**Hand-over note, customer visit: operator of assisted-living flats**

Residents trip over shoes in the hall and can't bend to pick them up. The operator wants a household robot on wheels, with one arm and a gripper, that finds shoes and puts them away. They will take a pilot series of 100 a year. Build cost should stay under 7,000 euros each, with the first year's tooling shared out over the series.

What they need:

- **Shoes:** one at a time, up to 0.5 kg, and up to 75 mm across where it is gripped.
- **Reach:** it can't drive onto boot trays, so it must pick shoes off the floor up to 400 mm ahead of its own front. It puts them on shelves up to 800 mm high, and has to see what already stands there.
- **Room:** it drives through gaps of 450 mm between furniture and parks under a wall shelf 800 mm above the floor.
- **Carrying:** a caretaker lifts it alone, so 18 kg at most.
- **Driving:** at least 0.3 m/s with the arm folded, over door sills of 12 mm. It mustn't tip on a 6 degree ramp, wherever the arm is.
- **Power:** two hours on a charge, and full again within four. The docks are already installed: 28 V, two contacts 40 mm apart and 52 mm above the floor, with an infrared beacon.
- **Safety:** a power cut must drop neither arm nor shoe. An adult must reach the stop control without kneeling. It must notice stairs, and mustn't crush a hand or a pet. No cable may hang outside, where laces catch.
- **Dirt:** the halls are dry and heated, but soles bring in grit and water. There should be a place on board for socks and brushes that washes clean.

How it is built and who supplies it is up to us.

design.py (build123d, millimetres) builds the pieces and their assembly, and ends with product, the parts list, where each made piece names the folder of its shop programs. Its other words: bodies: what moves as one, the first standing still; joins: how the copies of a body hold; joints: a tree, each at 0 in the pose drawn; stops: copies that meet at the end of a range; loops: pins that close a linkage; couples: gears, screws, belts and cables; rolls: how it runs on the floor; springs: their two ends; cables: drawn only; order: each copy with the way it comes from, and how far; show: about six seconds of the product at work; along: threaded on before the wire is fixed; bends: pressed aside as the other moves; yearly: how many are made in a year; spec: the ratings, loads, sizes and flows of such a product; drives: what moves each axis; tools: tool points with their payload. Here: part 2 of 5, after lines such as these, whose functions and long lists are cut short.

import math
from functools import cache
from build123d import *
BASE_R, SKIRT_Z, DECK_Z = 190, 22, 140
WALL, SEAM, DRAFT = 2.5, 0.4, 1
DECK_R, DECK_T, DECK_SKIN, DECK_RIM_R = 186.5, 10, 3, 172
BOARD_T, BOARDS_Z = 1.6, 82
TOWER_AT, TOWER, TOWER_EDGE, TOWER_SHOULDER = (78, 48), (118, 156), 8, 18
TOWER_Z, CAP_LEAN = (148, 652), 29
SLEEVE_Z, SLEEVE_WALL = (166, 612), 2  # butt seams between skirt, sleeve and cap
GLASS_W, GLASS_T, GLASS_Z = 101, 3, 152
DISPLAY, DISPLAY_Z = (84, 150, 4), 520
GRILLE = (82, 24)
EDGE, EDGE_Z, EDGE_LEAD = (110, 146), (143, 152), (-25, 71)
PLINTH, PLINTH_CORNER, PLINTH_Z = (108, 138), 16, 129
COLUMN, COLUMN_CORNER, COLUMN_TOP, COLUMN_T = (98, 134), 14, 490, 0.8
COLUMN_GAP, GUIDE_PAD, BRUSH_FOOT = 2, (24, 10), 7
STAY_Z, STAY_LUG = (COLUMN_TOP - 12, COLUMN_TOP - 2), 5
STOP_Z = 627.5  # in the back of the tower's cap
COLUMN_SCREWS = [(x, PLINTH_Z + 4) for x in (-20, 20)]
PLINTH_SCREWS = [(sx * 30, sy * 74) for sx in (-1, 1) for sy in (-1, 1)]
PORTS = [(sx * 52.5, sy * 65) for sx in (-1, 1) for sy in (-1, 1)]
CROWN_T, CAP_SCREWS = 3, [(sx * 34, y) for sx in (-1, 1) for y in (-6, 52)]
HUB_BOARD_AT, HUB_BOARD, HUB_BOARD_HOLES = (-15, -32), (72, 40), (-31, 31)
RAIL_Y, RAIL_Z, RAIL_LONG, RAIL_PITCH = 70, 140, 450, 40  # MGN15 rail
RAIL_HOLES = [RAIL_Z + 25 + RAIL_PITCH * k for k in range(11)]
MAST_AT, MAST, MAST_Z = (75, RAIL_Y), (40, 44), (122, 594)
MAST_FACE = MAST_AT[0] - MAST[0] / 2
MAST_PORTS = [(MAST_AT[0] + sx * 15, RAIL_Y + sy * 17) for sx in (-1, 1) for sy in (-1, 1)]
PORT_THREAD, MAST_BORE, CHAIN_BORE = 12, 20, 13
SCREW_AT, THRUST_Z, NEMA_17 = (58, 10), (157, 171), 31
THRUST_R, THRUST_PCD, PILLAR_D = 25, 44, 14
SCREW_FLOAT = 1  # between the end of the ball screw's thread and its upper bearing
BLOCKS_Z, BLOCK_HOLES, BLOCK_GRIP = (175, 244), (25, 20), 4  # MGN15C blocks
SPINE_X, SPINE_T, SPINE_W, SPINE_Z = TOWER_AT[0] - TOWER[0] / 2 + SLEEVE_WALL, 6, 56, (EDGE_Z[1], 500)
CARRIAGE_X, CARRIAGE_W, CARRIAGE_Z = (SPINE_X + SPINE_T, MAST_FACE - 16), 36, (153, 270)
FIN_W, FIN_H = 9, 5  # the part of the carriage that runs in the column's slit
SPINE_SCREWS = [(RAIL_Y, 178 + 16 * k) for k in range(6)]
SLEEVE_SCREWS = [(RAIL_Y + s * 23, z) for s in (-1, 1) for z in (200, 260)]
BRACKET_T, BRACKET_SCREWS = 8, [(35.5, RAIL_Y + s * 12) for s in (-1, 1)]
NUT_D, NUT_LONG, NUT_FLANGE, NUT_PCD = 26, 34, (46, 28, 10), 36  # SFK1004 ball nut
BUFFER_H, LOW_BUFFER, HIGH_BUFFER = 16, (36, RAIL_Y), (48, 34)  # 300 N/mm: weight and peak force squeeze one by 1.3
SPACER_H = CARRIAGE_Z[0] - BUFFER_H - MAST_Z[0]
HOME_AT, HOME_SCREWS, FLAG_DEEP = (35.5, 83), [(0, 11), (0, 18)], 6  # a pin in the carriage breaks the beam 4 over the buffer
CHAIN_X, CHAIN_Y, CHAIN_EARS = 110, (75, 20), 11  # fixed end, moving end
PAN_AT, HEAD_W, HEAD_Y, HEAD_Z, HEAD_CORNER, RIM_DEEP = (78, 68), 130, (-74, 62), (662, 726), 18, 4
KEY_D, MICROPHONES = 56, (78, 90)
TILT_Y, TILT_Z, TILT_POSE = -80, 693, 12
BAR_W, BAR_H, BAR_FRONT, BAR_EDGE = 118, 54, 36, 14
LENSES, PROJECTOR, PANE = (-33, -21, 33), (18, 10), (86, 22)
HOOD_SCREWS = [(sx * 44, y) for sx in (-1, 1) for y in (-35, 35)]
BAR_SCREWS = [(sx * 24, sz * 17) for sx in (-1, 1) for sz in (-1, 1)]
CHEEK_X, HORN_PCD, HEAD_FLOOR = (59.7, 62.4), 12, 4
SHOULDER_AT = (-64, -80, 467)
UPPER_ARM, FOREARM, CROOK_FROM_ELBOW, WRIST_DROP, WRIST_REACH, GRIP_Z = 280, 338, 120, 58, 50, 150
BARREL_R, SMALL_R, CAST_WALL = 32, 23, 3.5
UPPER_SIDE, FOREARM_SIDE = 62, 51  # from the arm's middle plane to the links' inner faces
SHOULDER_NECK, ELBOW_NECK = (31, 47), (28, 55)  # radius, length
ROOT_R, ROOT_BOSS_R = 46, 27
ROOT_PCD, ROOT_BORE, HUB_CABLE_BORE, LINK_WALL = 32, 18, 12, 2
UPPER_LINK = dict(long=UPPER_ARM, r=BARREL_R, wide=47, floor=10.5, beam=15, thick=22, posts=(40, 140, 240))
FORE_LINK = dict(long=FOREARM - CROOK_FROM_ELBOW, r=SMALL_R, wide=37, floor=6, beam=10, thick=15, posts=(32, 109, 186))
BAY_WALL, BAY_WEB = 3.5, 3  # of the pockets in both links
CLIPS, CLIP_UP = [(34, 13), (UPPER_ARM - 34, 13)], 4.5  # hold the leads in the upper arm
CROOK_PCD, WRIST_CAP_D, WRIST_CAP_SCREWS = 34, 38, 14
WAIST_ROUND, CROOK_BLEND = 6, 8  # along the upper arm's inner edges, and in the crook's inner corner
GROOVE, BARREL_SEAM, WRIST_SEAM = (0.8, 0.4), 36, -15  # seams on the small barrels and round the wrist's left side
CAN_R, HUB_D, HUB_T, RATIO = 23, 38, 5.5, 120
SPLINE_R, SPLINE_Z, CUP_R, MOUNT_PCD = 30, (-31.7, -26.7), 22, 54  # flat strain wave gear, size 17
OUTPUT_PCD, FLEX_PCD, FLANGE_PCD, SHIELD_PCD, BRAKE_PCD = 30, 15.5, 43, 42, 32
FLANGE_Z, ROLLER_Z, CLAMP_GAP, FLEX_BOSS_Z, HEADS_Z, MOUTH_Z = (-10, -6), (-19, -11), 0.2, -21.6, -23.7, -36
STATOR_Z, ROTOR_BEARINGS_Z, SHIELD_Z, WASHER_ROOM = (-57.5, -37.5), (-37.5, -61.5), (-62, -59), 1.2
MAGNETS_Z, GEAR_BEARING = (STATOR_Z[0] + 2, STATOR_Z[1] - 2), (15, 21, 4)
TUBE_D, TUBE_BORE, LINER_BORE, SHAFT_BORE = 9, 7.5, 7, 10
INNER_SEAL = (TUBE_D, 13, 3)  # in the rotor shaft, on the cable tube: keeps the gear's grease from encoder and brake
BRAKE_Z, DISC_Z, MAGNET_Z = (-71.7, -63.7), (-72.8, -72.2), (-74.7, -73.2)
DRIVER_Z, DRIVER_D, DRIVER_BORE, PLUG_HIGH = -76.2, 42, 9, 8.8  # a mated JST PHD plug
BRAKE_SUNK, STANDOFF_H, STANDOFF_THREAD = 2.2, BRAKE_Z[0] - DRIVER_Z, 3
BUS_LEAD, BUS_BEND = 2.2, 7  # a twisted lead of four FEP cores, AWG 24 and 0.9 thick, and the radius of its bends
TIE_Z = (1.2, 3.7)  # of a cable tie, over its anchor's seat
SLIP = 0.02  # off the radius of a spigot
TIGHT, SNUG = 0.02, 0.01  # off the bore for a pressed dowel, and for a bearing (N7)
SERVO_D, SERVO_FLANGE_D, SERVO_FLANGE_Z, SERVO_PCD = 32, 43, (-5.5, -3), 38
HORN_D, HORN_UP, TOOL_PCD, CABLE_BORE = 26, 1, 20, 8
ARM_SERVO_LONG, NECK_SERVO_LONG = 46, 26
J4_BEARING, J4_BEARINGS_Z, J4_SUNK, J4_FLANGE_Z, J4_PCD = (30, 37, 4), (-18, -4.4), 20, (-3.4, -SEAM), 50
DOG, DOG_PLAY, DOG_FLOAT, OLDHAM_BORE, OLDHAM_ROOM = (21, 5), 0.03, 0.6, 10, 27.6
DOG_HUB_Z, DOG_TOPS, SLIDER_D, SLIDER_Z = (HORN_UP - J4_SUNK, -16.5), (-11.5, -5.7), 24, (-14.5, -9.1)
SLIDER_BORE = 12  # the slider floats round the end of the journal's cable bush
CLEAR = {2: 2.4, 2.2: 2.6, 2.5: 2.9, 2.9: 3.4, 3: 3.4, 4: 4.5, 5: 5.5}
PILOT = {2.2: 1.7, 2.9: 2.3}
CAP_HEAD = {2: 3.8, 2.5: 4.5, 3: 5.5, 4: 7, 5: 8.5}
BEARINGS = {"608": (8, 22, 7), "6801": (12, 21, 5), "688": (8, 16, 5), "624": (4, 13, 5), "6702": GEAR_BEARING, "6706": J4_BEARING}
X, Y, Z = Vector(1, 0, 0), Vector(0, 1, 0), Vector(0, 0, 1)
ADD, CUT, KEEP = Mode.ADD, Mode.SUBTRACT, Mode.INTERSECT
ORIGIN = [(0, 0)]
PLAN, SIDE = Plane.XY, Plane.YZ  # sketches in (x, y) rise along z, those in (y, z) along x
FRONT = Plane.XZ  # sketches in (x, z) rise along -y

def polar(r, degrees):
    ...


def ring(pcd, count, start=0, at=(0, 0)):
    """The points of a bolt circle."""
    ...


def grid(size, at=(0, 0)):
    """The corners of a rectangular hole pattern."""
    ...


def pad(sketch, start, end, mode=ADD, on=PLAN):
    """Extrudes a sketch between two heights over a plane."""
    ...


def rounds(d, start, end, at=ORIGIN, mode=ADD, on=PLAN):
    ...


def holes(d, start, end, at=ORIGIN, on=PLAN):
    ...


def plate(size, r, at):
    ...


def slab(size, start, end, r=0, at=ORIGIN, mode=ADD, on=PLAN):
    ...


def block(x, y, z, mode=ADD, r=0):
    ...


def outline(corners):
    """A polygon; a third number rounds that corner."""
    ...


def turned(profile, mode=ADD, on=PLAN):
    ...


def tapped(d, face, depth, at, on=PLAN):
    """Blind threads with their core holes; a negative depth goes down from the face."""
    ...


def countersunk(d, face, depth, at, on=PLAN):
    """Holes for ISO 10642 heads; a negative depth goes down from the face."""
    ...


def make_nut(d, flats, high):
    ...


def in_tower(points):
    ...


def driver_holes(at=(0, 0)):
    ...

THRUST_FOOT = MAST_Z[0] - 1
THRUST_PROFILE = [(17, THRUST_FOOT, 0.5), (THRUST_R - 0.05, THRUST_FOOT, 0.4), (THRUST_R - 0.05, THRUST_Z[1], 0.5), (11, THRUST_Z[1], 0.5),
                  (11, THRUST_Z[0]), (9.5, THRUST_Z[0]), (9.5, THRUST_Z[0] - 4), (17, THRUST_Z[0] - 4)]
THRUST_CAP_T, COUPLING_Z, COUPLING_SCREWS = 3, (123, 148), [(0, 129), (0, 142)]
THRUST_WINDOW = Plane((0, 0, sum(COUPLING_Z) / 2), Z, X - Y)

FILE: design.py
def make_rail():
    seats = [(RAIL_Y, z) for z in RAIL_HOLES]
    with BuildPart() as rail:
        slab((10, 15), RAIL_Z, RAIL_Z + RAIL_LONG, at=[(MAST_FACE - 5, RAIL_Y)])
        holes(3, RAIL_Z, RAIL_Z + RAIL_LONG, ring(15, 2, 90, (MAST_FACE - 7, RAIL_Y)))
        holes(3.5, MAST_FACE - 10, MAST_FACE, seats, SIDE)
        holes(6, MAST_FACE - 10, MAST_FACE - 5.5, seats, SIDE)
    return rail.part


def make_rail_block():
    with BuildPart() as runner:
        block((-16, -4), (-16, 16), (-21, 21))
        block((-10.05, 0), (-7.55, 7.55), (-21, 21), CUT)
        rounds(2.94, -21, 21, ring(15, 2, 90, (-7, 0)))
        holes(3, -16, -11, grid(BLOCK_HOLES), SIDE)
    return runner.part


BLOCK_SCREWS = [p for z in BLOCKS_Z for p in grid(BLOCK_HOLES, (RAIL_Y, z))]
NUT_HOLES = polar(NUT_PCD, 30)


def make_carriage():
    outer, inner = CARRIAGE_X
    with BuildPart() as carriage:
        for wide, start in ((CARRIAGE_W, outer + FIN_H), (FIN_W, outer)):
            slab((wide, CARRIAGE_Z[1] - CARRIAGE_Z[0]), start, inner, 2, [(RAIL_Y, sum(CARRIAGE_Z) / 2)], on=SIDE)
        holes(CLEAR[3], outer, inner, BLOCK_SCREWS, SIDE)
        holes(6, outer, inner - BLOCK_GRIP, BLOCK_SCREWS, SIDE)
        holes(4, outer, inner, SPINE_SCREWS, SIDE)
        tapped(4, CARRIAGE_Z[1], -10, BRACKET_SCREWS)
        holes(3 - TIGHT, CARRIAGE_Z[0], CARRIAGE_Z[0] + FLAG_DEEP, [HOME_AT])
        holes(2.8, CARRIAGE_Z[0], CARRIAGE_Z[0] + FLAG_DEEP + 1, [HOME_AT])
    return carriage.part


def make_nut_bracket():
    low, top = CARRIAGE_Z[1], CARRIAGE_Z[1] + BRACKET_T
    corners = [(34, -7, 7), (82, -7, 7), (82, 27, 7), (53, 44, 6), (53, 59, 3), (43, 59, 6), (43, 88, 3), (32, 88, 3), (32, 50, 6)]
    with BuildPart() as bracket:
        pad(outline(corners), low, top)
        holes(NUT_D + 0.2, low, top, [SCREW_AT])
        holes(4, low, top, grid(NUT_HOLES, SCREW_AT))
        holes(CLEAR[4], low, top, BRACKET_SCREWS)
    return bracket.part


def make_thrust_housing():
    with BuildPart() as housing:
        turned(THRUST_PROFILE)
        holes(CLEAR[3], THRUST_FOOT, THRUST_Z[1], ring(THRUST_PCD, 4))
        holes(20, 0, 30, on=THRUST_WINDOW)  # for the key of the coupling's screws
    return housing.part


def make_thrust_cap():
    with BuildPart() as cap:
        rounds(52, 0, THRUST_CAP_T)
        holes(18, 0, THRUST_CAP_T)
        holes(CLEAR[3], 0, THRUST_CAP_T, ring(THRUST_PCD, 4))
    return cap.part


def make_ball_screw():
    with BuildPart() as screw:
        rounds(6, COUPLING_Z[1] - 11, THRUST_Z[0])
        block((2.5, 4), (-3, 3), COUPLING_Z, CUT)
        rounds(8, THRUST_Z[0] - 7, MAST_Z[1] + 9)
        rounds(10, THRUST_Z[1], MAST_Z[1] + 2 - SCREW_FLOAT)
    return screw.part


def make_ball_nut():
    across, flats, thick = NUT_FLANGE
    with BuildPart() as nut:
        rounds(across, 0, thick)
        slab((across + 2, flats), 0, thick, mode=KEEP)
        rounds(NUT_D, thick - NUT_LONG, 0)
        holes(10.1, -NUT_LONG, thick)
        holes(CLEAR[4], 0, thick, grid(NUT_HOLES))
    return nut.part


def make_lift_motor():
    with BuildPart() as motor:
        slab((42, 42), -50, 0, 4)
        rounds(40, -78, -50)
        rounds(22, 0, 2)
        holes(5.06, -40, 2)
        holes(3, -6, 0, grid((NEMA_17, NEMA_17)))
    return motor.part


def make_lift_motor_shaft():
    with BuildPart() as shaft:
        rounds(5, -39.9, 22)
        block((2, 3), (-3, 3), (8, 22), CUT)
    return shaft.part


def make_coupling():
    low, high = COUPLING_Z
    with BuildPart() as coupling:
        turned([(2.5, low), (9, low, 0.5), (9, high, 0.5), (3, high), (3, low + 12), (2.5, low + 12)])
        holes(3, 0, 10, COUPLING_SCREWS, SIDE)
    return coupling.part


def make_buffer():
    with BuildPart() as buffer:
        turned([(0, -8), (2, -8), (2, 0), (5, 0), (5, BUFFER_H, 1), (0, BUFFER_H)])
    return buffer.part


def make_buffer_spacer():
    with BuildPart() as spacer:
        add(make_nut(4, 8, SPACER_H))
        rounds(4, -8, SPACER_H - 9)
    return spacer.part


def make_home_sensor():
    """A forked light barrier, which no metal near it disturbs."""
    with BuildPart() as sensor:
        slab((8, 13), 0, 20, 1)
        slab((8, 5), 10, 20, mode=CUT)
        block((-4, 4), (0, 22), (0, 2.5), r=1)
        holes(CLEAR[3], 0, 2.5, HOME_SCREWS)
    return sensor.part


def make_chain_end():
    with BuildPart() as end:
        slab((16, 30), -3, 0, 3)
        slab((16, 15), -22, -3, 2)
        rounds(CHAIN_BORE - 0.3, 0, 4)
        holes(CHAIN_BORE, -22, -3)
        holes(CHAIN_BORE - 2, -3, 4)
        holes(CLEAR[3], -3, 0, ring(2 * CHAIN_EARS, 2, 90))
    return end.part


# ================================================================ tower
SLIT_Y, SLIT_W = RAIL_Y - TOWER_AT[1], FIN_W + 2 * COLUMN_GAP
SLIT = [SLIT_Y + s * SLIT_W / 2 for s in (-1, 1)]
MAST_BACK = RAIL_Y + MAST[1] / 2
STAY_SCREWS = [(x, COLUMN_TOP + 6) for x, y in MAST_PORTS if y > RAIL_Y]


def column_section(out, start, end, mode=ADD, at=ORIGIN):
    slab([v + 2 * out for v in COLUMN], start, end, COLUMN_CORNER + out, at, mode)


def make_column_cover():
    """The black inner column. The carriage's fin runs in its slit, between two brushes and 10 behind the switching edge."""
    with BuildPart() as cover:
        column_section(0, PLINTH_Z, COLUMN_TOP)
        column_section(-COLUMN_T, PLINTH_Z, COLUMN_TOP, CUT)
        block((-52, -40), SLIT, (PLINTH_Z, COLUMN_TOP), CUT)
        holes(CLEAR[2.2], -70, 70, COLUMN_SCREWS, FRONT)
    return cover.part


def make_slit_brush():
    """Its foot sticks on the column, and its pile covers the slit's edge and half of the slit."""
    with BuildPart() as brush:
        block((0, 0.6), (0.1, SLIT_W / 2 + BRUSH_FOOT), (0, COLUMN_TOP - DECK_Z))
        block((0, 0.6), (0, FIN_W / 2), [z - DECK_Z for z in CARRIAGE_Z], CUT)  # where the fin parts the pile
    return brush.part


def make_plinth():
    """A collar round the column's foot, flush with the deck and screwed under its skin."""
    skin = DECK_Z - DECK_SKIN
    with BuildPart() as plinth:
        slab(PLINTH, PLINTH_Z, DECK_Z, PLINTH_CORNER)
        slab((70, PLINTH[1] + 19), PLINTH_Z, skin, 4)
        column_section(0.15, PLINTH_Z, DECK_Z, CUT)
        block((-52, -40), SLIT, (PLINTH_Z, DECK_Z), CUT)
        holes(4, PLINTH_Z, skin, PLINTH_SCREWS)
        holes(PILOT[2.2], -80, 80, COLUMN_SCREWS, FRONT)
    return plinth.part


def make_column_stay():
    """Screwed to the mast, it centres the top of the column; the carriage passes its open side."""
    low, high = STAY_Z
    across = (MAST_FACE, MAST_FACE + MAST[0])
    with BuildPart() as stay:
        column_section(-COLUMN_T - 0.2, low, high, at=[TOWER_AT])
        chamfer(stay.edges().group_by(Axis.Z)[-1], 2)
        column_section(-6, low, high, CUT, [TOWER_AT])
        slab((6, 6), low, high, at=in_tower([(x, s * COLUMN[1] / 2) for x, _ in COLUMN_SCREWS for s in (-1, 1)]), mode=CUT)  # ways for the column's screws
        block((0, MAST_FACE), (-11, MAST_BACK), STAY_Z, CUT)
        block((MAST_FACE, TOWER_AT[0] + COLUMN[0] / 2 - COLUMN_CORNER), (MAST_BACK, TOWER_AT[1] + COLUMN[1] / 2 - 3), (low, low + 3))
        block(across, (MAST_BACK, MAST_BACK + STAY_LUG), (low, COLUMN_TOP + 11))
        holes(CLEAR[3], -MAST_BACK, -MAST_BACK - STAY_LUG, STAY_SCREWS, FRONT)
    return stay.part


def make_switching_edge():
    with BuildPart() as edge:
        slab(EDGE, *EDGE_Z, 10)
        column_section(COLUMN_GAP, *EDGE_Z, CUT)
        fillet(edge.edges().group_by(Axis.Z)[0], 1.5)
    return edge.part


ROOT_ON_TOWER = (RAIL_Y, SHOULDER_AT[2])


def make_spine():
    outer, inner = SPINE_X, SPINE_X + SPINE_T
    with BuildPart() as spine:
        slab((SPINE_W, SPINE_Z[1] - SPINE_Z[0]), outer, inner, 8, [(RAIL_Y, sum(SPINE_Z) / 2)], on=SIDE)
        countersunk(4, outer, SPINE_T, SPINE_SCREWS, SIDE)
        holes(4, outer, inner, ring(ROOT_PCD, 6, 0, ROOT_ON_TOWER), SIDE)
        holes(3, outer, inner, SLEEVE_SCREWS, SIDE)
        slab((8, 60), outer, inner, 3, [(RAIL_Y, SHOULDER_AT[2] + 22)], CUT, SIDE)  # cable way
    return spine.part


def sleeve_section():
    front = -TOWER[1] / 2
    with BuildSketch() as void:
        with Locations((0, GLASS_T / 2)):
            RectangleRounded(TOWER[0] - 2 * SLEEVE_WALL, TOWER[1] - 2 * SLEEVE_WALL - GLASS_T, TOWER_EDGE - SLEEVE_WALL)
        for x, y in PORTS:
            with Locations((x + math.copysign(3, x), y)):
                SlotCenterToCenter(6, 7.6, mode=CUT)
    with BuildSketch() as section:
        RectangleRounded(*TOWER, TOWER_EDGE)
        add(void.sketch, mode=CUT)
        with Locations((0, front)):
            Rectangle(GLASS_W + 1, 2 * GLASS_T, mode=CUT)
            Rectangle(DISPLAY[0] + 3, 20, mode=CUT)
        with Locations(*PORTS):
            Circle(1.65, mode=CUT)
    return section.sketch


SLEEVE_PORT, *SLEEVE_HOLES = [(y - TOWER_AT[1], z) for y, z in (ROOT_ON_TOWER, *SLEEVE_SCREWS)]


def make_sleeve():
    low, high = SLEEVE_Z
    with BuildPart() as sleeve:
        pad(sleeve_section(), low, high)
        holes(4, low, low + PORT_THREAD, PORTS)
        holes(4, high - PORT_THREAD, high, PORTS)
        holes(ROOT_BORE, -60, -50, [SLEEVE_PORT], SIDE)
        holes(CLEAR[4], -60, -50, ring(ROOT_PCD, 6, 0, SLEEVE_PORT), SIDE)
        countersunk(3, -TOWER[0] / 2, SLEEVE_WALL, SLEEVE_HOLES, SIDE)
    return sleeve.part


def glass_outline(play):
    half = GLASS_W / 2 + play
    return outline([(-half, GLASS_Z - play, 7 + play), (half, GLASS_Z - play, 7 + play), (half, SLEEVE_Z[1] - 0.5), (-half, SLEEVE_Z[1] - 0.5)])


def make_tower_skirt():
    low, high = TOWER_Z[0], SLEEVE_Z[0]
    with BuildPart() as skirt:
        slab(TOWER, low, high, TOWER_EDGE)
        slab((TOWER[0] + 0.2, 60), -100, 100, 10, [(0, low + 30)], KEEP, FRONT)
        column_section(COLUMN_GAP, low, high, CUT)
        slab([v + SEAM for v in EDGE], low, EDGE_Z[1], 10, mode=CUT)
        slab((4, 6), low, high, 1, [EDGE_LEAD], CUT)
        slab((18.4, SPINE_W + 1), low, high, at=[(-48, SLEEVE_PORT[0])], mode=CUT)
        pad(glass_outline(0.5), TOWER[1] / 2 - GLASS_T, 100, CUT, FRONT)
        holes(CLEAR[4], low, high, PORTS)
        holes(7.6, low, high - 4, PORTS)
    return skirt.part


def make_front_glass():
    with BuildPart() as glass:
        pad(glass_outline(0), 0, GLASS_T)
    return glass.part


def make_block(size, r):
    with BuildPart() as unit:
        slab(size, 0, size[2], r)
    return unit.part


CHAIN_ON_CROWN = (CHAIN_X - TOWER_AT[0], CHAIN_Y[1] - TOWER_AT[1])
NECK_ON_TOWER = (PAN_AT[0] - TOWER_AT[0], PAN_AT[1] - TOWER_AT[1])
HUB_BOARD_SCREWS = [(HUB_BOARD_AT[0] + x, HUB_BOARD_AT[1]) for x in HUB_BOARD_HOLES]


def make_crown():
    with BuildPart() as crown:
        slab((113.4, 141), 0, CROWN_T, 4)
        slab((52, 60), 0, CROWN_T, 8, [(0, 26)], CUT)
        slab((26, 22), 0, CROWN_T, 6, [(28, CHAIN_Y[0] - TOWER_AT[1])], CUT)
        slab((12, 24), 0, CROWN_T, 4, [(-47, SLEEVE_PORT[0])], CUT)
        slab((24, 8), 0, CROWN_T, 3, [(-20, -62)], CUT)
        holes(CHAIN_BORE, 0, CROWN_T, [CHAIN_ON_CROWN])
        holes(CLEAR[4], 0, CROWN_T, PORTS)
        holes(3, 0, CROWN_T, CAP_SCREWS + HUB_BOARD_SCREWS + ring(2 * CHAIN_EARS, 2, 90, CHAIN_ON_CROWN))
    return crown.part


SLOPE = Plane(Pos(0, -TOWER[1] / 2, SLEEVE_Z[1]) * Rot(90 - CAP_LEAN, 0, 0))  # y runs up the cap's sloping front
SPEAKER_UP, SPEAKER = 21, (50, 16, 7)


def cap_skin(inset, front_inset, below):
    low, high = SLEEVE_Z[1], TOWER_Z[1] - inset
    front, rear = -TOWER[1] / 2 + front_inset, TOWER[1] / 2 - inset
    brow = front + (high - low) * math.tan(math.radians(CAP_LEAN))
    wide = TOWER[0] - 2 * inset
    with BuildPart() as skin:
        pad(outline([(front, low - 30), (rear, low - 30), (rear, high, 14 - inset), (brow, high, 9 - inset), (front, low)]), -wide / 2, wide / 2, on=SIDE)
        fillet([e for e in skin.edges() if abs(e.center().X) > 1 and e.center().Z > low - 29], TOWER_EDGE - inset)
        slab((wide + 0.2, 200), -100, 100, TOWER_SHOULDER - inset, [(0, high - 99.9)], KEEP, FRONT)
        split(bisect_by=PLAN.offset(low - below))
    return skin.part


def panel_outline(play):
    return outline([(-50 - play, 0.5 - 2 * play), (50 + play, 0.5 - 2 * play), (49 + play, 41 + play, 15), (-49 - play, 41 + play, 15)])


def servo_seat(on, long):
    """The recess, bore and screw pilots that a hollow servo is let into."""
    holes(SERVO_FLANGE_D + 0.4, SERVO_FLANGE_Z[0], 1, on=on)
    holes(SERVO_D + 0.4, -long, 0, on=on)
    holes(PILOT[2.2], SERVO_FLANGE_Z[0] - 8.5, 0, ring(SERVO_PCD, 6, 30), on)


def make_tower_cap():
    top, crown = TOWER_Z[1], SLEEVE_Z[1] + CROWN_T
    with BuildPart() as cap:
        add(cap_skin(0, 0, 0))
        add(cap_skin(SLEEVE_WALL, 4.6, 1), mode=CUT)
        rounds(47, top - 13, top - 1, [NECK_ON_TOWER])
        with BuildSketch() as ribs:  # carry the neck
            for post in CAP_SCREWS:
                SlotCenterPoint((Vector(post) + Vector(NECK_ON_TOWER)) / 2, post, 4)
        pad(ribs.sketch, top - 13, top - 1)
        rounds(10, crown, top - 1, CAP_SCREWS)
        holes(6.4, crown + 3, top, CAP_SCREWS)
        holes(CLEAR[3], crown, top, CAP_SCREWS)
        servo_seat(Plane((*NECK_ON_TOWER, top + SEAM)), 20)
        holes(16.3, -70, -TOWER[1] / 2, [(0, STOP_Z)], FRONT)
        pad(panel_outline(0.3), -2, 5, CUT, SLOPE)
        slab((SPEAKER[0] - 6, SPEAKER[1] - 5), -6, 0, 4, [(0, SPEAKER_UP)], CUT, SLOPE)
    return cap.part


def make_speaker_panel():
    with BuildPart() as panel:
        pad(panel_outline(0), 0, 2)
        with BuildSketch():
            with Locations((0, SPEAKER_UP)):
                SlotOverall(GRILLE[0] + 2, GRILLE[1] + 2)
        extrude(amount=2, mode=CUT)
    return panel.part


def make_speaker_grille():
    with BuildPart() as grille:
        with BuildSketch():
            SlotOverall(*GRILLE)
        extrude(amount=2.6)
        with BuildSketch(PLAN.offset(1.4)):
            SlotOverall(GRILLE[0] - 4, GRILLE[1] - 4)
        extrude(amount=2, mode=CUT)
        holes(1.5, 0, 2, [(x, y) for x in range(-30, 31, 4) for y in (-6, -2, 2, 6)])
    return grille.part


def make_tower_board():
    with BuildPart() as board:
        slab(HUB_BOARD, 0, BOARD_T, 2)
        holes(3.2, 0, BOARD_T, [(x, 0) for x in HUB_BOARD_HOLES])
    return board.part


# ================================================================ head
def hood_section(inset, below=0):
    half, (low, high) = HEAD_W / 2 - inset, HEAD_Z
    return outline([(-half, low - below), (half, low - below), (half, high - inset, HEAD_CORNER - inset), (-half, high - inset, HEAD_CORNER - inset)])


def hood_skin(inset, past):
    with BuildPart() as skin:
        pad(hood_section(inset, past), -HEAD_Y[0] + past, -HEAD_Y[1] + inset, on=FRONT)
        rear = skin.faces().sort_by(Axis.Y)[-1]
        fillet(rear.edges().sort_by(Axis.Z)[1:], 12 - inset)
    return skin.part


def make_head_hood():
    low, high = HEAD_Z
    with BuildPart() as hood:
        add(hood_skin(0, 0))
        add(hood_skin(2.3, 1), mode=CUT)
        rounds(KEY_D + 5, high - 4, high - 1)
        holes(KEY_D + 1.6, high - 2, high)
        holes(KEY_D - 12, high - 4, high)
        holes(2.5, high - 4, high, grid(MICROPHONES))
        rounds(7, low + HEAD_FLOOR, high - 1, HOOD_SCREWS)
        holes(PILOT[2.9], low, low + 15, HOOD_SCREWS)
    return hood.part


def horn_seat(on, floor):
    """The pilot, cable bore and screw holes that meet a hollow servo's output."""
    holes(HORN_D + 0.1, -1, HORN_UP, on=on)
    holes(CABLE_BORE + 2, 0, floor, on=on)
    holes(CLEAR[3], 0, floor, ring(TOOL_PCD, 4, 45), on)


def make_head_frame():
    """Neck, floor, the black rim round the camera, and the two cheeks that it tilts between."""
    low, front, axis = HEAD_Z[0], HEAD_Y[0], (TILT_Y, TILT_Z)
    neck = PLAN.offset(TOWER_Z[1] + SEAM)
    inner, outer = CHEEK_X
    with BuildPart() as head:
        pad(hood_section(0), -front + 0.3, -front + RIM_DEEP, on=FRONT)
        pad(hood_section(2.8, 1), -front, -front + RIM_DEEP, CUT, FRONT)
        rear = HEAD_Y[1] - 2.6
        pad(outline([(-outer, -52), (outer, -52), (outer, rear, 9.5), (-outer, rear, 9.5)]), low, low + HEAD_FLOOR)
        block((-inner, inner), (-50, -48), (low, TILT_Z + 18))
        for s in (-1, 1):
            block((s * inner, s * outer), (front - RIM_DEEP, -40), (low, TILT_Z + 14))
            rounds(22, s * inner, s * outer, [axis], on=SIDE)
        rounds(2 * SMALL_R, 0, 11, on=neck)
        holes(34, 6, 20, on=neck)
        horn_seat(neck, 6)
        holes(CLEAR[2.9], low, low + HEAD_FLOOR, HOOD_SCREWS)
        holes(12, 40, 52, [(0, TILT_Z - 8)], FRONT)
        countersunk(2, outer, inner - outer, ring(HORN_PCD, 2, 90 + TILT_POSE, axis), SIDE)
        holes(5.2, outer, 70, ring(HORN_PCD, 2, 90 + TILT_POSE, axis), SIDE)
        countersunk(3, -outer, outer - inner, [axis], SIDE)
        holes(7.4, -70, -outer, [axis], SIDE)
    return head.part


def make_head_key():
    with BuildPart() as key:
        rounds(KEY_D, 0, 2)
    return key.part


def make_touch_sensor():
    with BuildPart() as sensor:
        rounds(30, -2, 0)
    return sensor.part


def bar_skin(inset):
    half = BAR_H / 2 - inset
    with BuildPart() as skin:
        with BuildSketch(SIDE) as section:
            Circle(half)
            Rectangle(BAR_FRONT - inset, 2 * half, align=(Align.MAX, Align.CENTER))
            fillet(section.vertices().group_by(Axis.X)[0], BAR_EDGE + 0.5 - inset)
        extrude(amount=BAR_W / 2 - inset, both=True)
        fillet([e for e in skin.edges() if abs(e.center().X) > 1], BAR_EDGE - inset)
    return skin.part


TILT_SERVO = ((32, 56), (-10, 10), (-16, 10))
DEPTH_CAMERA, DEPTH_CAMERA_Y = (84, 22, 19), 12.5
TILT_BEARING_X = -BAR_W / 2 + 1.5


@cache
def camera_bar():
    """Both camera shells as one, with seats for camera, servo and bearing."""
    with BuildPart() as room:
        add(bar_skin(2))
        block((30, 60), (-12.5, 12.5), (-18.5, 12.5), CUT)
        holes(22, -60, TILT_BEARING_X + 7, on=SIDE)
        holes(6, -30, 40, BAR_SCREWS, FRONT)
        slab([v + 4 for v in DEPTH_CAMERA], 20, 40, 3, mode=CUT, on=FRONT)
    with BuildPart() as bar:
        add(bar_skin(0))
        add(room.part, mode=CUT)
        block(*[(a - 0.1, b + 0.1) for a, b in TILT_SERVO], CUT)
        holes(17, 50, 60, on=SIDE)
        holes(8, 28, 34, on=SIDE)
        holes(16.1, TILT_BEARING_X - 0.1, TILT_BEARING_X + 5.1, on=SIDE)
        holes(13, -60, -45, on=SIDE)
        slab([v + 0.4 for v in DEPTH_CAMERA], 0, DEPTH_CAMERA_Y + DEPTH_CAMERA[2], 2, mode=CUT, on=FRONT)
        holes(8, 30, 40, [(x, 0) for x in LENSES], FRONT)
        slab([v + 1 for v in PROJECTOR], 30, 40, 1.5, mode=CUT, on=FRONT)
        slab([v + 0.6 for v in PANE], BAR_FRONT - 1, 40, 5.3, mode=CUT, on=FRONT)
        block((-5, 5), (8, 30), (-25, 12), CUT, 2)  # cable way
        holes(PILOT[2.2], 0, 9, BAR_SCREWS, FRONT)
        holes(CLEAR[2.2], -30, 0, BAR_SCREWS, FRONT)
    return bar.part


def make_camera_front():
    with BuildPart() as shell:
        add(camera_bar())
        split(bisect_by=FRONT, keep=Keep.TOP)
    return shell.part


def make_camera_back():
    with BuildPart() as shell:
        add(camera_bar())
        split(bisect_by=FRONT, keep=Keep.BOTTOM)
        rounds(7.6, -16, 0, BAR_SCREWS, on=FRONT)
        rounds(6, -26, DEPTH_CAMERA_Y, [(-18, 0), (18, 0)], on=FRONT)  # hold the camera forward
        holes(CLEAR[2.2], -30, 0, BAR_SCREWS, FRONT)
        holes(4.6, -30, -3, BAR_SCREWS, FRONT)
    return shell.part


def make_camera_pane():
    with BuildPart() as pane:
        slab(PANE, 0, 1, 5)
        holes(7, 0, 1, [(x, 0) for x in LENSES])
        slab(PROJECTOR, 0, 1, 1, mode=CUT)
    return pane.part


def make_depth_camera():
    deep = DEPTH_CAMERA[2]
    with BuildPart() as camera:
        slab(DEPTH_CAMERA, 0, deep, 2)
        rounds(7, deep, deep + 3, [(x, 0) for x in LENSES])
        slab(PROJECTOR, deep, deep + 3, 1)
    return camera.part


def make_tilt_servo():
    with BuildPart() as servo:
        block(*TILT_SERVO)
        holes(6.06, 48, 56, on=SIDE)
    return servo.part


def make_tilt_horn():
    with BuildPart() as horn:
        rounds(6, 48.1, 57, on=SIDE)
        rounds(16, 56.1, CHEEK_X[0], on=SIDE)
        holes(2, 56, 60, ring(HORN_PCD, 2, 90), SIDE)
    return horn.part


TRUNNION_STEP = CHEEK_X[0] + TILT_BEARING_X
TRUNNION_PROFILE = [(0, 0), (5, 0, 0.3), (5, TRUNNION_STEP), (4, TRUNNION_STEP), (4, TRUNNION_STEP + 5, 0.3), (0, TRUNNION_STEP + 5)]


def make_trunnion():
    with BuildPart() as trunnion:
        turned(TRUNNION_PROFILE)
        holes(3, 0, 10)
    return trunnion.part


# ================================================================ joint cartridge
CAN, FLEX_Z = CAN_R - SLIP, ROLLER_Z[0] - CLAMP_GAP
TUBE_SEAT, TUBE_Z = 4.3, (MAGNET_Z[0], -6)
HUB_PROFILE = [(TUBE_BORE / 2, 0, 1), (HUB_D / 2 - SLIP, 0, 0.5), (HUB_D / 2 - SLIP, -HUB_T, 0.3), (12.5, -HUB_T), (12.5, ROLLER_Z[1], 0.3), (10 + SNUG / 2, ROLLER_Z[1]),
               (10 + SNUG / 2, FLEX_Z, 0.15), (5.5 - SLIP, FLEX_Z), (5.5 - SLIP, FLEX_Z - 2, 0.3), (TUBE_SEAT - TIGHT / 2, FLEX_Z - 2, 0.3),
               (TUBE_SEAT - TIGHT / 2, TUBE_Z[1]), (TUBE_BORE / 2, TUBE_Z[1])]
FLANGE_PROFILE = [(16, FLANGE_Z[1], 0.4), (BARREL_R, FLANGE_Z[1], 0.4), (BARREL_R, FLANGE_Z[0], 0.2), (18 - SLIP, FLANGE_Z[0]),
                  (18 - SLIP, ROLLER_Z[1], 0.3), (16, ROLLER_Z[1])]
# The flange stands clear of the gear housing, so that its screws squeeze the bearing's outer ring
GEAR_FACE = FLANGE_Z[0] - CLAMP_GAP
GEAR_PROFILE = [(18 - SNUG / 2, GEAR_FACE, 0.4), (BARREL_R, GEAR_FACE, 0.2), (BARREL_R, MOUTH_Z + 0.3, 0.2), (SPLINE_R, MOUTH_Z + 0.3, 0.4), (SPLINE_R, SPLINE_Z[1]),
                (CUP_R + 1, SPLINE_Z[1]), (CUP_R + 1, ROLLER_Z[0] - 1.5), (16, ROLLER_Z[0] - 1.5), (16, ROLLER_Z[0]), (18 - SNUG / 2, ROLLER_Z[0])]
BEARING_STOP = ROTOR_BEARINGS_Z[0] + GEAR_BEARING[2]
MOTOR_PROFILE = [(CUP_R + 1, SPLINE_Z[0]), (SPLINE_R - SLIP, SPLINE_Z[0], 0.3), (SPLINE_R - SLIP, MOUTH_Z, 0.3), (CAN, MOUTH_Z), (CAN, SHIELD_Z[1], 0.3),
                 (19, SHIELD_Z[1], 0.3), (19, STATOR_Z[1]), (17, STATOR_Z[1]), (17, STATOR_Z[1] + 0.5), (10.5 - SNUG / 2, STATOR_Z[1] + 0.5, 0.3),
                 (10.5 - SNUG / 2, BEARING_STOP), (9, BEARING_STOP), (9, SPLINE_Z[0] - 0.6), (CUP_R + 1, SPLINE_Z[0] - 0.6)]
WASHER_Z = ROTOR_BEARINGS_Z[1] - WASHER_ROOM
SHIELD_PROFILE = [(10.5, SHIELD_Z[1] + 1, 0.3), (19 - SLIP, SHIELD_Z[1] + 1, 0.3), (19 - SLIP, SHIELD_Z[1]), (CAN_R - 0.1, SHIELD_Z[1], 0.2), (CAN_R - 0.1, SHIELD_Z[0], 0.3),
                  (18.5, SHIELD_Z[0]), (18.5, BRAKE_Z[1], 0.3), (9, BRAKE_Z[1]), (9, WASHER_Z), (10.5, WASHER_Z)]
SEAL_Z = (SPLINE_Z[1] - INNER_SEAL[2], SPLINE_Z[1])
FRONT_JOURNAL, REAR_JOURNAL = ((BEARINGS[size][0] + SNUG) / 2 for size in ("6702", "6801"))

SHAFT_PROFILE = [(SHAFT_BORE / 2, SEAL_Z[0]), (INNER_SEAL[1] / 2, SEAL_Z[0]), (INNER_SEAL[1] / 2, SEAL_Z[1], 0.3), (FRONT_JOURNAL, SPLINE_Z[1], 0.3),
                 (FRONT_JOURNAL, ROTOR_BEARINGS_Z[0]), (8.4, ROTOR_BEARINGS_Z[0], 0.2), (8.4, MAGNETS_Z[1], 0.2), (7.4, MAGNETS_Z[1]),
                 (7.4, ROTOR_BEARINGS_Z[1] + 5, 0.3), (REAR_JOURNAL, ROTOR_BEARINGS_Z[1] + 5), (REAR_JOURNAL, BRAKE_Z[0] + 0.5, 0.4), (SHAFT_BORE / 2, BRAKE_Z[0] + 0.5)]
# The tube is pressed against a step in the hub; the magnet ring lies against the shoulder at its other end
TUBE_PROFILE = [(TUBE_BORE / 2, TUBE_Z[1]), (TUBE_SEAT, TUBE_Z[1], 0.2), (TUBE_SEAT, FLEX_Z - 3), (TUBE_D / 2, FLEX_Z - 3), (TUBE_D / 2, MAGNET_Z[1]),
                (TUBE_SEAT, MAGNET_Z[1]), (TUBE_SEAT, TUBE_Z[0], 0.2), (TUBE_BORE / 2, TUBE_Z[0])]
DOWEL, FLEX_SCREWS = [polar(OUTPUT_PCD / 2, 90)], ring(FLEX_PCD, 10)
FLANGE_SCREWS, SHIELD_SCREWS, SPLINE_HOLES = ring(FLANGE_PCD, 8, 22.5), ring(SHIELD_PCD, 4), ring(MOUNT_PCD, 8)
BRAKE_SCREWS = ring(BRAKE_PCD, 3, 60)  # between the board's standoffs
TIE_SCREWS = SPLINE_HOLES[::4]  # close the cartridge; the other six go on into the casting
MOUNT_SCREWS = [p for p in SPLINE_HOLES if p not in TIE_SCREWS]
LEAD_ANGLE, LEAD_R, LEAD_BORE = 145, 15, 6
LEAD_WAY = polar(LEAD_R, LEAD_ANGLE)


def make_joint_hub():
    with BuildPart() as hub:
        turned(HUB_PROFILE)
        holes(3, -HUB_T, 0, ring(OUTPUT_PCD, 6))
        holes(3 - TIGHT, -HUB_T, 0, DOWEL)
        tapped(2.5, FLEX_Z, 6.5, FLEX_SCREWS)
    return hub.part


def make_joint_flange():
    with BuildPart() as flange:
        turned(FLANGE_PROFILE)
        holes(6, *FLANGE_Z, SPLINE_HOLES)
        countersunk(2.5, FLANGE_Z[1], -5, FLANGE_SCREWS)
    return flange.part


def make_gear_housing():
    with BuildPart() as housing:
        turned(GEAR_PROFILE)
        holes(CLEAR[3], SPLINE_Z[1], GEAR_FACE, SPLINE_HOLES)
        holes(6, HEADS_Z, GEAR_FACE, SPLINE_HOLES)
        tapped(2.5, GEAR_FACE, -6.5, FLANGE_SCREWS)
    return housing.part


def make_motor_housing():
    with BuildPart() as housing:
        turned(MOTOR_PROFILE)
        holes(CLEAR[3], MOUTH_Z, SPLINE_Z[0], MOUNT_SCREWS)
        holes(3, MOUTH_Z, SPLINE_Z[0], TIE_SCREWS)
        tapped(2, SHIELD_Z[1], 5.5, SHIELD_SCREWS)
    return housing.part


def make_end_shield():
    with BuildPart() as shield:
        turned(SHIELD_PROFILE)
        holes(2.2, *SHIELD_Z, SHIELD_SCREWS)
        holes(2, -80, 0, BRAKE_SCREWS)
        holes(LEAD_BORE, -80, 0, [LEAD_WAY])
    return shield.part


def make_rotor_shaft():
    with BuildPart() as shaft:
        turned(SHAFT_PROFILE)
    return shaft.part


def make_cable_tube():
    with BuildPart() as tube:
        turned(TUBE_PROFILE)
    return tube.part


def make_flexspline():
    with BuildPart() as cup:
        turned([(5.5, FLEX_Z), (13.5, FLEX_Z), (13.5, FLEX_BOSS_Z + 0.5), (CUP_R - 0.1, FLEX_BOSS_Z + 0.5), (CUP_R - 0.1, SPLINE_Z[0]),
                (CUP_R - 0.7, SPLINE_Z[0]), (CUP_R - 0.7, FLEX_BOSS_Z), (5.5, FLEX_BOSS_Z)])
        holes(CLEAR[2.5], FLEX_BOSS_Z, FLEX_Z, FLEX_SCREWS)
    return cup.part


def make_circular_spline():
    with BuildPart() as spline:
        rounds(2 * (SPLINE_R - SLIP), *SPLINE_Z)
        holes(2 * CUP_R, *SPLINE_Z)
        holes(3.5, *SPLINE_Z, SPLINE_HOLES)
    return spline.part


def make_brake():
    """Screwed straight to the end shield; the board's standoffs go into its back."""
    with BuildPart() as brake:
        rounds(37, *BRAKE_Z)
        holes(16.4, *BRAKE_Z)
        holes(CLEAR[2], *BRAKE_Z, BRAKE_SCREWS)
        holes(CAP_HEAD[2] + 0.4, BRAKE_Z[0], BRAKE_Z[0] + BRAKE_SUNK, BRAKE_SCREWS)
        holes(2, BRAKE_Z[0], BRAKE_Z[0] + STANDOFF_THREAD + 1, driver_holes())
        slab((12, 5), *BRAKE_Z, 2.4, [(18.5, 0)], CUT, PLAN.rotated((0, 0, LEAD_ANGLE)))
    return brake.part


def make_brake_hub():
    with BuildPart() as hub:
        turned([(5.985, BRAKE_Z[1] - 0.5), (8, BRAKE_Z[1] - 0.5), (8, DISC_Z[1]), (7, DISC_Z[1]), (7, DISC_Z[0]), (5.985, DISC_Z[0])])
    return hub.part


def make_standoff():
    with BuildPart() as standoff:
        add(make_nut(2, 4, STANDOFF_H))
        rounds(2, -STANDOFF_THREAD, STANDOFF_H - STANDOFF_THREAD)
    return standoff.part


def make_cable_anchor(hole):
    """A bush with a tongue that the leads are tied to, so that they twist in the joint's tube and not at a bend or plug."""
    bore, top = LINER_BORE / 2, TIE_Z[1] + 1.1
    with BuildPart() as anchor:
        turned([(bore, -BOARD_T, 0.2), (hole / 2 - 0.1, -BOARD_T), (hole / 2 - 0.1, 0), (hole / 2 + 0.8, 0), (hole / 2 + 0.8, 1), (bore + 1, 1),
                (bore + 1, top - 1), (bore + 1.6, top - 1), (bore + 1.6, top), (bore, top, 0.5)])
        block((-hole, 1.5), (-hole, hole), (1, top), CUT)
    return anchor.part


def make_board_anchor():
    return make_cable_anchor(DRIVER_BORE)


def make_shoulder_anchor():
    return make_cable_anchor(HUB_CABLE_BORE)


def make_cable_tie():
    """Drawn tight round an anchor's tongue and the leads."""
    inner = LINER_BORE / 2 + 1
    with BuildPart() as tie:
        rounds(2 * inner + 1.8, *TIE_Z)
        block((-inner - 1.8, 0), (-2.2, 2.2), TIE_Z)
        with BuildSketch() as loop:
            Circle(inner)
            split(bisect_by=SIDE.offset(-2.8))
        pad(loop.sketch, *TIE_Z, CUT)
    return tie.part


def make_cable_clip():
    with BuildPart() as clip:
        slab((8, 10), 0, 2 * CLIP_UP - 1, 1)
        slab((3 * BUS_LEAD + 0.4, 2 * BUS_LEAD), -4, 4, 1, [(0, CLIP_UP)], CUT, SIDE)
        slab((8, 1), CLIP_UP, 2 * CLIP_UP, mode=CUT)
    return clip.part


def make_driver_board():
    with BuildPart() as board:
        rounds(DRIVER_D, 0, BOARD_T)
        holes(DRIVER_BORE, 0, BOARD_T)
        holes(2.2, 0, BOARD_T, driver_holes())
        holes(LEAD_BORE, 0, BOARD_T, [polar(DRIVER_D / 2, -LEAD_ANGLE)])
    return board.part


# ================================================================ arm housings
def corner_plane(r):
    """Where the cap comes off a housing's outer corner; z points out, y lies across."""
    return Plane(Pos(0, 0, -r / 2) * Rot(0, 230, 0))


def cap_screws(r):
    return [(0, 5.5 - r), (0, r - 5.5)]


KNUCKLE_HUB = UPPER_SIDE + HUB_T  # from the crossing of the axes to the cartridge's output face
KNUCKLE_MOUTH = KNUCKLE_HUB + MOUTH_Z
SEAT_LONG = 10


def cartridge_seat(mouth):
    turned([(0, mouth), (CAN_R + 0.5, mouth), (CAN_R, mouth - 0.5), (CAN_R, mouth - SEAT_LONG - 1), (0, mouth - SEAT_LONG - 1)], CUT)
    tapped(3, mouth, -8.6, MOUNT_SCREWS)


def hub_seat(on, floor):
    """The pilot, cable bore, dowel and screw holes that meet a cartridge's hub."""
    holes(HUB_D, -1, HUB_T, on=on)
    holes(HUB_CABLE_BORE, 0, floor, on=on)
    holes(CLEAR[3], 0, floor, ring(OUTPUT_PCD, 6), on)
    holes(3.1, 0, floor, DOWEL, on)


def knuckle_skin(neck, inset=0):
    r = BARREL_R - inset
    with BuildPart() as skin:
        revolve(FRONT * outline([(0, -r), (-r, -r, 20 - inset), (-r, KNUCKLE_MOUTH), (0, KNUCKLE_MOUTH)]), Axis.Z)
        rounds(2 * (neck[0] - inset), 0, neck[1], on=SIDE)
    return skin.part


def knuckle_room(neck, floor, bore=CAN_R):
    """The cored hollow, less the bosses for the cap's screws."""
    r, step = BARREL_R - CAST_WALL, KNUCKLE_MOUTH - SEAT_LONG
    section = [(0, -r), (-r, -r, 20 - CAST_WALL), (-r, step - 4), (-CAN_R, step), (-bore + 0.5, step), (-bore + 0.5, KNUCKLE_MOUTH + 20), (0, KNUCKLE_MOUTH + 20)]
    with BuildPart() as room:
        revolve(FRONT * outline(section), Axis.Z)
        revolve(outline([(0, 0), (0, neck[0] - CAST_WALL), (neck[1] - floor, neck[0] - CAST_WALL, 3), (neck[1] - floor, 0)]), Axis.X)
        slab((6.4, 12), -8, 3, 3, [(x, y + math.copysign(2.8, y)) for x, y in cap_screws(BARREL_R)], CUT, corner_plane(BARREL_R))
    return room.part


def neck_plane(neck):
    return Plane((neck[1], 0, 0), Y, -X)


def make_knuckle(neck, floor, seat):
    with BuildPart() as knuckle:
        add(knuckle_skin(neck))
        add(knuckle_room(neck, floor), mode=CUT)
        split(bisect_by=corner_plane(BARREL_R), keep=Keep.BOTTOM)
        tapped(2.5, 0, -5.5, cap_screws(BARREL_R), corner_plane(BARREL_R))
        cartridge_seat(KNUCKLE_MOUTH)
        seat(neck_plane(neck), floor)
    return knuckle.part


def make_shoulder():
    return make_knuckle(SHOULDER_NECK, UPPER_LINK["floor"], hub_seat)


def make_elbow():
    return make_knuckle(ELBOW_NECK, FORE_LINK["floor"], horn_seat)


def make_cap(skin, hollow, on, screws, d):
    """What lies of a housing's skin beyond a plane, with two sunk screws."""
    with BuildPart() as room:
        add(hollow)
        holes(8, -1, 40, screws, on)
    with BuildPart() as cap:
        add(skin)
        add(room.part, mode=CUT)
        split(bisect_by=on, keep=Keep.TOP)
        holes(CLEAR[d], 0, 40, screws, on)
        holes(5, 1.5, 40, screws, on)
    return cap.part


def make_shoulder_cap():
    return make_cap(knuckle_skin(SHOULDER_NECK), knuckle_skin(SHOULDER_NECK, 2), corner_plane(BARREL_R), cap_screws(BARREL_R), 2.5)


def make_elbow_cap():
    return make_cap(knuckle_skin(ELBOW_NECK), knuckle_skin(ELBOW_NECK, 2), corner_plane(BARREL_R), cap_screws(BARREL_R), 2.5)


# The arm's root lies in the frame of the J1 cartridge: z forward, x toward the tower.
J1_HUB_Y = SHOULDER_AT[1] + SHOULDER_NECK[1] - HUB_T
ROOT_BOSS_Z = J1_HUB_Y - RAIL_Y
ROOT_FACE, ROOT_FLOOR = TOWER_AT[0] - TOWER[0] / 2 - SHOULDER_AT[0], 6
ROOT_HATCH, ROOT_HATCH_D, ROOT_HATCH_SCREWS = Plane((-35, 0, ROOT_BOSS_Z), Z, -X), 40, [(0, -24), (0, 24)]


def root_body(inset):
    """The trumpet that swells from the J1 barrel to the bulb behind it."""
    neck, bulb, end = BARREL_R - inset, ROOT_R - inset, ROOT_BOSS_Z - 42 + inset
    with BuildPart() as body:
        with BuildSketch(Plane.YZ):
            with BuildLine():
                Polyline((10, end), (0, end), (0, MOUTH_Z), (neck, MOUTH_Z))
                Spline((neck, MOUTH_Z), (neck + 3, -62), (bulb, ROOT_BOSS_Z + 10), tangents=((0, -1), (0, -1)))
                Line((bulb, ROOT_BOSS_Z + 10), (bulb, ROOT_BOSS_Z - 6))
                RadiusArc((bulb, ROOT_BOSS_Z - 6), (10, end), bulb - 10)
            make_face()
        revolve(axis=Axis.Z)
    return body.part


def root_skin():
    with BuildPart() as skin:
        add(root_body(0))
        rounds(2 * ROOT_BOSS_R, 0, ROOT_FACE, [(0, ROOT_BOSS_Z)], on=SIDE)
    return skin.part


def root_room(bore=CAN_R):
    step = MOUTH_Z - SEAT_LONG
    with BuildPart() as room:
        add(root_body(CAST_WALL))
        turned([(0, MOUTH_Z), (CAN_R + 12, MOUTH_Z), (CAN_R + 12, step - 10), (CAN_R, step), (0, step)], CUT)
        rounds(2 * bore - 1, step, MOUTH_Z + 20)
        rounds(2 * (ROOT_BOSS_R - CAST_WALL), 0, ROOT_FACE - ROOT_FLOOR, [(0, ROOT_BOSS_Z)], on=SIDE)
        fillet(room.faces().sort_by(Axis.X)[-1].edges(), 3)
        split(bisect_by=ROOT_HATCH.offset(-CAST_WALL), keep=Keep.BOTTOM)
    return room.part


def make_arm_root():
    with BuildPart() as root:
        add(root_skin())
        add(root_room(), mode=CUT)
        split(bisect_by=ROOT_HATCH, keep=Keep.BOTTOM)
        holes(ROOT_HATCH_D, -CAST_WALL, 0, on=ROOT_HATCH)
        holes(2.5, -CAST_WALL, 0, ROOT_HATCH_SCREWS, ROOT_HATCH)
        cartridge_seat(MOUTH_Z)
        holes(ROOT_BORE, ROOT_FACE - ROOT_FLOOR, ROOT_FACE, [(0, ROOT_BOSS_Z)], SIDE)
        holes(CLEAR[4], ROOT_FACE - ROOT_FLOOR, ROOT_FACE, ring(ROOT_PCD, 6, 90, (0, ROOT_BOSS_Z)), SIDE)
    return root.part


CAP_RIM, BUTTON_SEAT, COLLAR_D, COLLAR_TOP = 0.6, 9, 18, 18  # over the hatch


def make_root_cap():
    """The release button lies 7 deep in a collar, where nothing that leans on the arm presses it."""
    with BuildPart() as cap:
        add(make_cap(root_body(0), root_body(2.5), ROOT_HATCH, ROOT_HATCH_SCREWS, 2.5))
        rim = section(root_body(0), ROOT_HATCH.offset(CAP_RIM), mode=Mode.PRIVATE)
        extrude(rim.moved(Pos(ROOT_HATCH.z_dir * -1)), COLLAR_TOP, ROOT_HATCH.z_dir, mode=KEEP)  # no feather edge
        rounds(22, BUTTON_SEAT - 3, BUTTON_SEAT, on=ROOT_HATCH)
        turned([(0, BUTTON_SEAT), (COLLAR_D / 2, BUTTON_SEAT), (COLLAR_D / 2, COLLAR_TOP, 0.6), (0, COLLAR_TOP)], on=ROOT_HATCH)
        holes(14.5, BUTTON_SEAT, COLLAR_TOP, on=ROOT_HATCH)
        holes(12.3, 0, COLLAR_TOP, on=ROOT_HATCH)
    return cap.part


def make_release_button():
    with BuildPart() as button:
        turned([(0, 2), (4.5, 2, 0.3), (4.5, 1.5), (7, 1.5, 0.5), (7, 0), (6, 0), (6, -9), (5, -9), (5, -16), (0, -16)])
    return button.part


# ================================================================ links
def link_outline(long, r, wide, inset=0, **_):
    with BuildSketch() as shape:
        with Locations((0, 0), (long, 0)):
            Circle(r - inset)
        with Locations((long / 2, 0)):
            Rectangle(long, wide - 2 * inset)
        fillet([v for v in shape.vertices() if abs(v.Y) > 1], 60 + inset)
    return shape.sketch


def link_beam(long, r, wide, floor, beam, posts, **_):
    """A channel with round ends, open to the outside, with pockets between the cover's screws."""
    with BuildPart() as link:
        pad(link_outline(long, r, wide), 0, beam)
        fillet(link.edges().group_by(Axis.Z)[0], 2)
        pad(link_outline(long, r, wide, LINK_WALL), floor, beam, CUT)
        for a, b in zip(posts, posts[1:]):
            slab((b - a - 7, wide - 2 * BAY_WALL), BAY_WEB, floor, 6, [((a + b) / 2, 0)], CUT)
    return link.part


def make_link_cover(long, r, wide, floor, beam, thick, posts):
    screws = [(x, 0) for x in posts]
    with BuildPart() as cover:
        pad(link_outline(long, r, wide), beam, thick)
        fillet(cover.edges().group_by(Axis.Z)[-1], 3)
        pad(link_outline(long, r, wide, LINK_WALL), beam, thick - 1.8, CUT)
        rounds(9, floor, thick - 1, screws)
        countersunk(3, thick, floor - thick, screws)
    return cover.part


def waist_outline():
    """The large round on the upper arm's inner edges follows this line, and so runs out toward both ends."""
    return link_outline(UPPER_ARM, BARREL_R + WAIST_ROUND + 1, UPPER_LINK["wide"] + 0.1)


def make_upper_arm():
    floor, ribs = UPPER_LINK["floor"], UPPER_LINK["posts"]
    with BuildPart() as link:
        pad(waist_outline(), 0, UPPER_LINK["beam"])
        fillet(link.edges().group_by(Axis.Z)[0], WAIST_ROUND)
        add(link_beam(**UPPER_LINK), mode=KEEP)
        tapped(3, floor, -6, [(x, 0) for x in ribs])
        for x in (0, UPPER_ARM):
            hub_seat(Plane((x, 0, 0)), floor)
    return link.part


def make_upper_arm_cover():
    return make_link_cover(**UPPER_LINK)


def make_forearm():
    floor = FORE_LINK["floor"]
    with BuildPart() as link:
        add(link_beam(**FORE_LINK))
        holes(3, 0, floor, [(x, 0) for x in FORE_LINK["posts"]])
        holes(20, 0, floor)
        holes(CLEAR[3], 0, floor, ring(CROOK_PCD, 4, 45))
        horn_seat(Plane((FORE_LINK["long"], 0, 0)), floor)
    return link.part


def make_forearm_cover():
    return make_link_cover(**FORE_LINK)


CROOK_NECK = CROOK_FROM_ELBOW - ELBOW_NECK[1]
J4_PLANE, J4_SCREWS = SIDE.offset(CROOK_NECK), ring(J4_PCD, 6)
J4_SEAT, J4_JOURNAL, J4_RIB_Z = (J4_BEARING[1] - SNUG) / 2, (J4_BEARING[0] + SNUG) / 2, (J4_BEARINGS_Z[0] + J4_BEARING[2], J4_BEARINGS_Z[1])
J4_HOUSING_PROFILE = [(J4_SEAT, J4_FLANGE_Z[1], 0.3), (ELBOW_NECK[0], J4_FLANGE_Z[1], 0.3), (ELBOW_NECK[0], J4_FLANGE_Z[0], 0.2), (SERVO_FLANGE_D / 2 + 0.1, J4_FLANGE_Z[0]),
                      (SERVO_FLANGE_D / 2 + 0.1, J4_FLANGE_Z[0] - 3, 0.5), (J4_SEAT + 1.5, J4_FLANGE_Z[0] - 3), (J4_SEAT + 1.5, J4_BEARINGS_Z[0], 0.3),
                      (J4_SEAT, J4_BEARINGS_Z[0], 0.3), (J4_SEAT, J4_RIB_Z[0]), (17.6, J4_RIB_Z[0]), (17.6, J4_RIB_Z[1]), (J4_SEAT, J4_RIB_Z[1])]
JOURNAL_FLOOR = SLIDER_Z[1] + DOG_FLOAT
J4_JOURNAL_PROFILE = [(OLDHAM_BORE / 2, HORN_UP, 0.5), (HORN_D / 2, HORN_UP, 0.3), (HORN_D / 2, -0.1), (J4_JOURNAL, -0.1, 0.15), (J4_JOURNAL, J4_BEARINGS_Z[0]),
                      (16, J4_BEARINGS_Z[0]), (16, -J4_SUNK, 0.3), (OLDHAM_ROOM / 2, -J4_SUNK, 0.5), (OLDHAM_ROOM / 2, JOURNAL_FLOOR), (OLDHAM_BORE / 2, JOURNAL_FLOOR)]


def make_forearm_bearing_housing():
    with BuildPart() as housing:
        turned(J4_HOUSING_PROFILE)
        countersunk(2, J4_FLANGE_Z[1], J4_FLANGE_Z[0] - J4_FLANGE_Z[1], J4_SCREWS)
    return housing.part


def journal_slot():
    return plate((DOG[1] + DOG_PLAY, OLDHAM_ROOM - 0.6), 2.2, (0, 0))


def make_forearm_journal():
    with BuildPart() as journal:
        turned(J4_JOURNAL_PROFILE)
        pad(journal_slot(), JOURNAL_FLOOR, DOG_TOPS[1] + DOG_FLOAT, CUT)
        holes(3, JOURNAL_FLOOR, HORN_UP, ring(TOOL_PCD, 4, 45))
    return journal.part


def make_oldham_hub():
    with BuildPart() as hub:
        rounds(HORN_D, *DOG_HUB_Z)
        slab(DOG, DOG_HUB_Z[1], DOG_TOPS[0], 0.5)
        holes(OLDHAM_BORE, DOG_HUB_Z[0], DOG_TOPS[0])
        holes(CLEAR[3], *DOG_HUB_Z, ring(TOOL_PCD, 4, 45))
    return hub.part


def make_oldham_slider():
    """A slot below for the hub's dogs, and across it two dogs for the journal's slot."""
    with BuildPart() as slider:
        rounds(SLIDER_D, *SLIDER_Z)
        slab(DOG[::-1], SLIDER_Z[1], DOG_TOPS[1], 0.5)
        slab((SLIDER_D + 2, DOG[1] + DOG_PLAY), SLIDER_Z[0], DOG_TOPS[0], mode=CUT)
        holes(SLIDER_BORE, SLIDER_Z[0], DOG_TOPS[1])
    return slider.part


def barrel_seam(on=PLAN):
    wide, deep = GROOVE
    turned([(SMALL_R - deep, BARREL_SEAM), (SMALL_R + 1, BARREL_SEAM), (SMALL_R + 1, BARREL_SEAM + wide), (SMALL_R - deep, BARREL_SEAM + wide)], CUT, on)


def crook_skin(inset, neck_end, side_end):
    r, mouth = SMALL_R - inset, ELBOW_NECK[0] - inset
    with BuildPart() as skin:
        revolve(FRONT * outline([(0, -r), (-r, -r, 13 - inset), (-r, side_end), (0, side_end)]), Axis.Z)
        revolve(outline([(0, 0), (0, r - 0.6), (28, r - 0.6, 20), (46, mouth, 20), (neck_end, mouth), (neck_end, 0)]), Axis.X)
    return skin.part


def make_crook():
    """The bend that holds the J4 servo and sets the forearm off to the side."""
    servo, corner = J4_PLANE.offset(-J4_SUNK), corner_plane(SMALL_R)
    with BuildPart() as room:
        add(crook_skin(3, CROOK_NECK, FOREARM_SIDE - 9))
        split(bisect_by=servo.offset(-15), keep=Keep.BOTTOM)
        slab((6, 10), -6, 3, 2.5, [(x, y + math.copysign(2.4, y)) for x, y in cap_screws(SMALL_R)], CUT, corner)
    with BuildPart() as crook:
        add(crook_skin(0, CROOK_NECK + J4_FLANGE_Z[0], FOREARM_SIDE))
        bend = SMALL_R + CROOK_BLEND
        with BuildSketch(PLAN.offset(bend)):
            Circle(SMALL_R - 0.9)
        revolve(axis=Axis((bend, 0, bend), -Y), revolution_arc=90)
        barrel_seam()
        rounds(19.7, FOREARM_SIDE, FOREARM_SIDE + 2)
        add(room.part, mode=CUT)
        split(bisect_by=corner, keep=Keep.BOTTOM)
        holes(PILOT[2.2], -6, 0, cap_screws(SMALL_R), corner)
        servo_seat(servo, ARM_SERVO_LONG + 0.5)
        holes(SERVO_FLANGE_D + 0.4, -J4_SUNK, 0, on=J4_PLANE)
        holes(3, J4_FLANGE_Z[0] - 6, 0, J4_SCREWS, J4_PLANE)
        holes(15, 30, FOREARM_SIDE + 2)
        holes(4, FOREARM_SIDE - 8, FOREARM_SIDE, ring(CROOK_PCD, 4, 45))
    return crook.part


def make_crook_cap():
    return make_cap(crook_skin(0, 60, 40), crook_skin(2, 60, 40), corner_plane(SMALL_R), cap_screws(SMALL_R), 2.2)


J5_PLANE = SIDE.offset(FOREARM_SIDE)
J6_PLANE = Plane((0, WRIST_REACH, -WRIST_DROP), X, Y)
WRIST_HATCHES = [Plane((2 - SMALL_R, 0, 0), Z, -X), Plane((0, 2 - SMALL_R, -WRIST_DROP), X, -Y)]


def wrist_skin(inset, back):
    r = SMALL_R + 0.2 - inset
    with BuildPart() as skin:
        with BuildSketch(SIDE):
            with Locations((0, -50)):
                SlotCenterToCenter(100, 2 * r, rotation=90)
        extrude(amount=r, both=True)
        fillet([e for e in skin.edges() if e.center().X < -1], 6 - inset)
        with BuildSketch(FRONT):
            with Locations((0, 50 - WRIST_DROP)):
                SlotCenterToCenter(100, 2 * r + 0.2, rotation=90)
        extrude(amount=r + 1, both=True, mode=KEEP)
        rounds(2 * (SMALL_R - inset), 5, FOREARM_SIDE - back, on=SIDE)
        rounds(2 * (SMALL_R - inset), -WRIST_REACH, -back, on=J6_PLANE)
    return skin.part
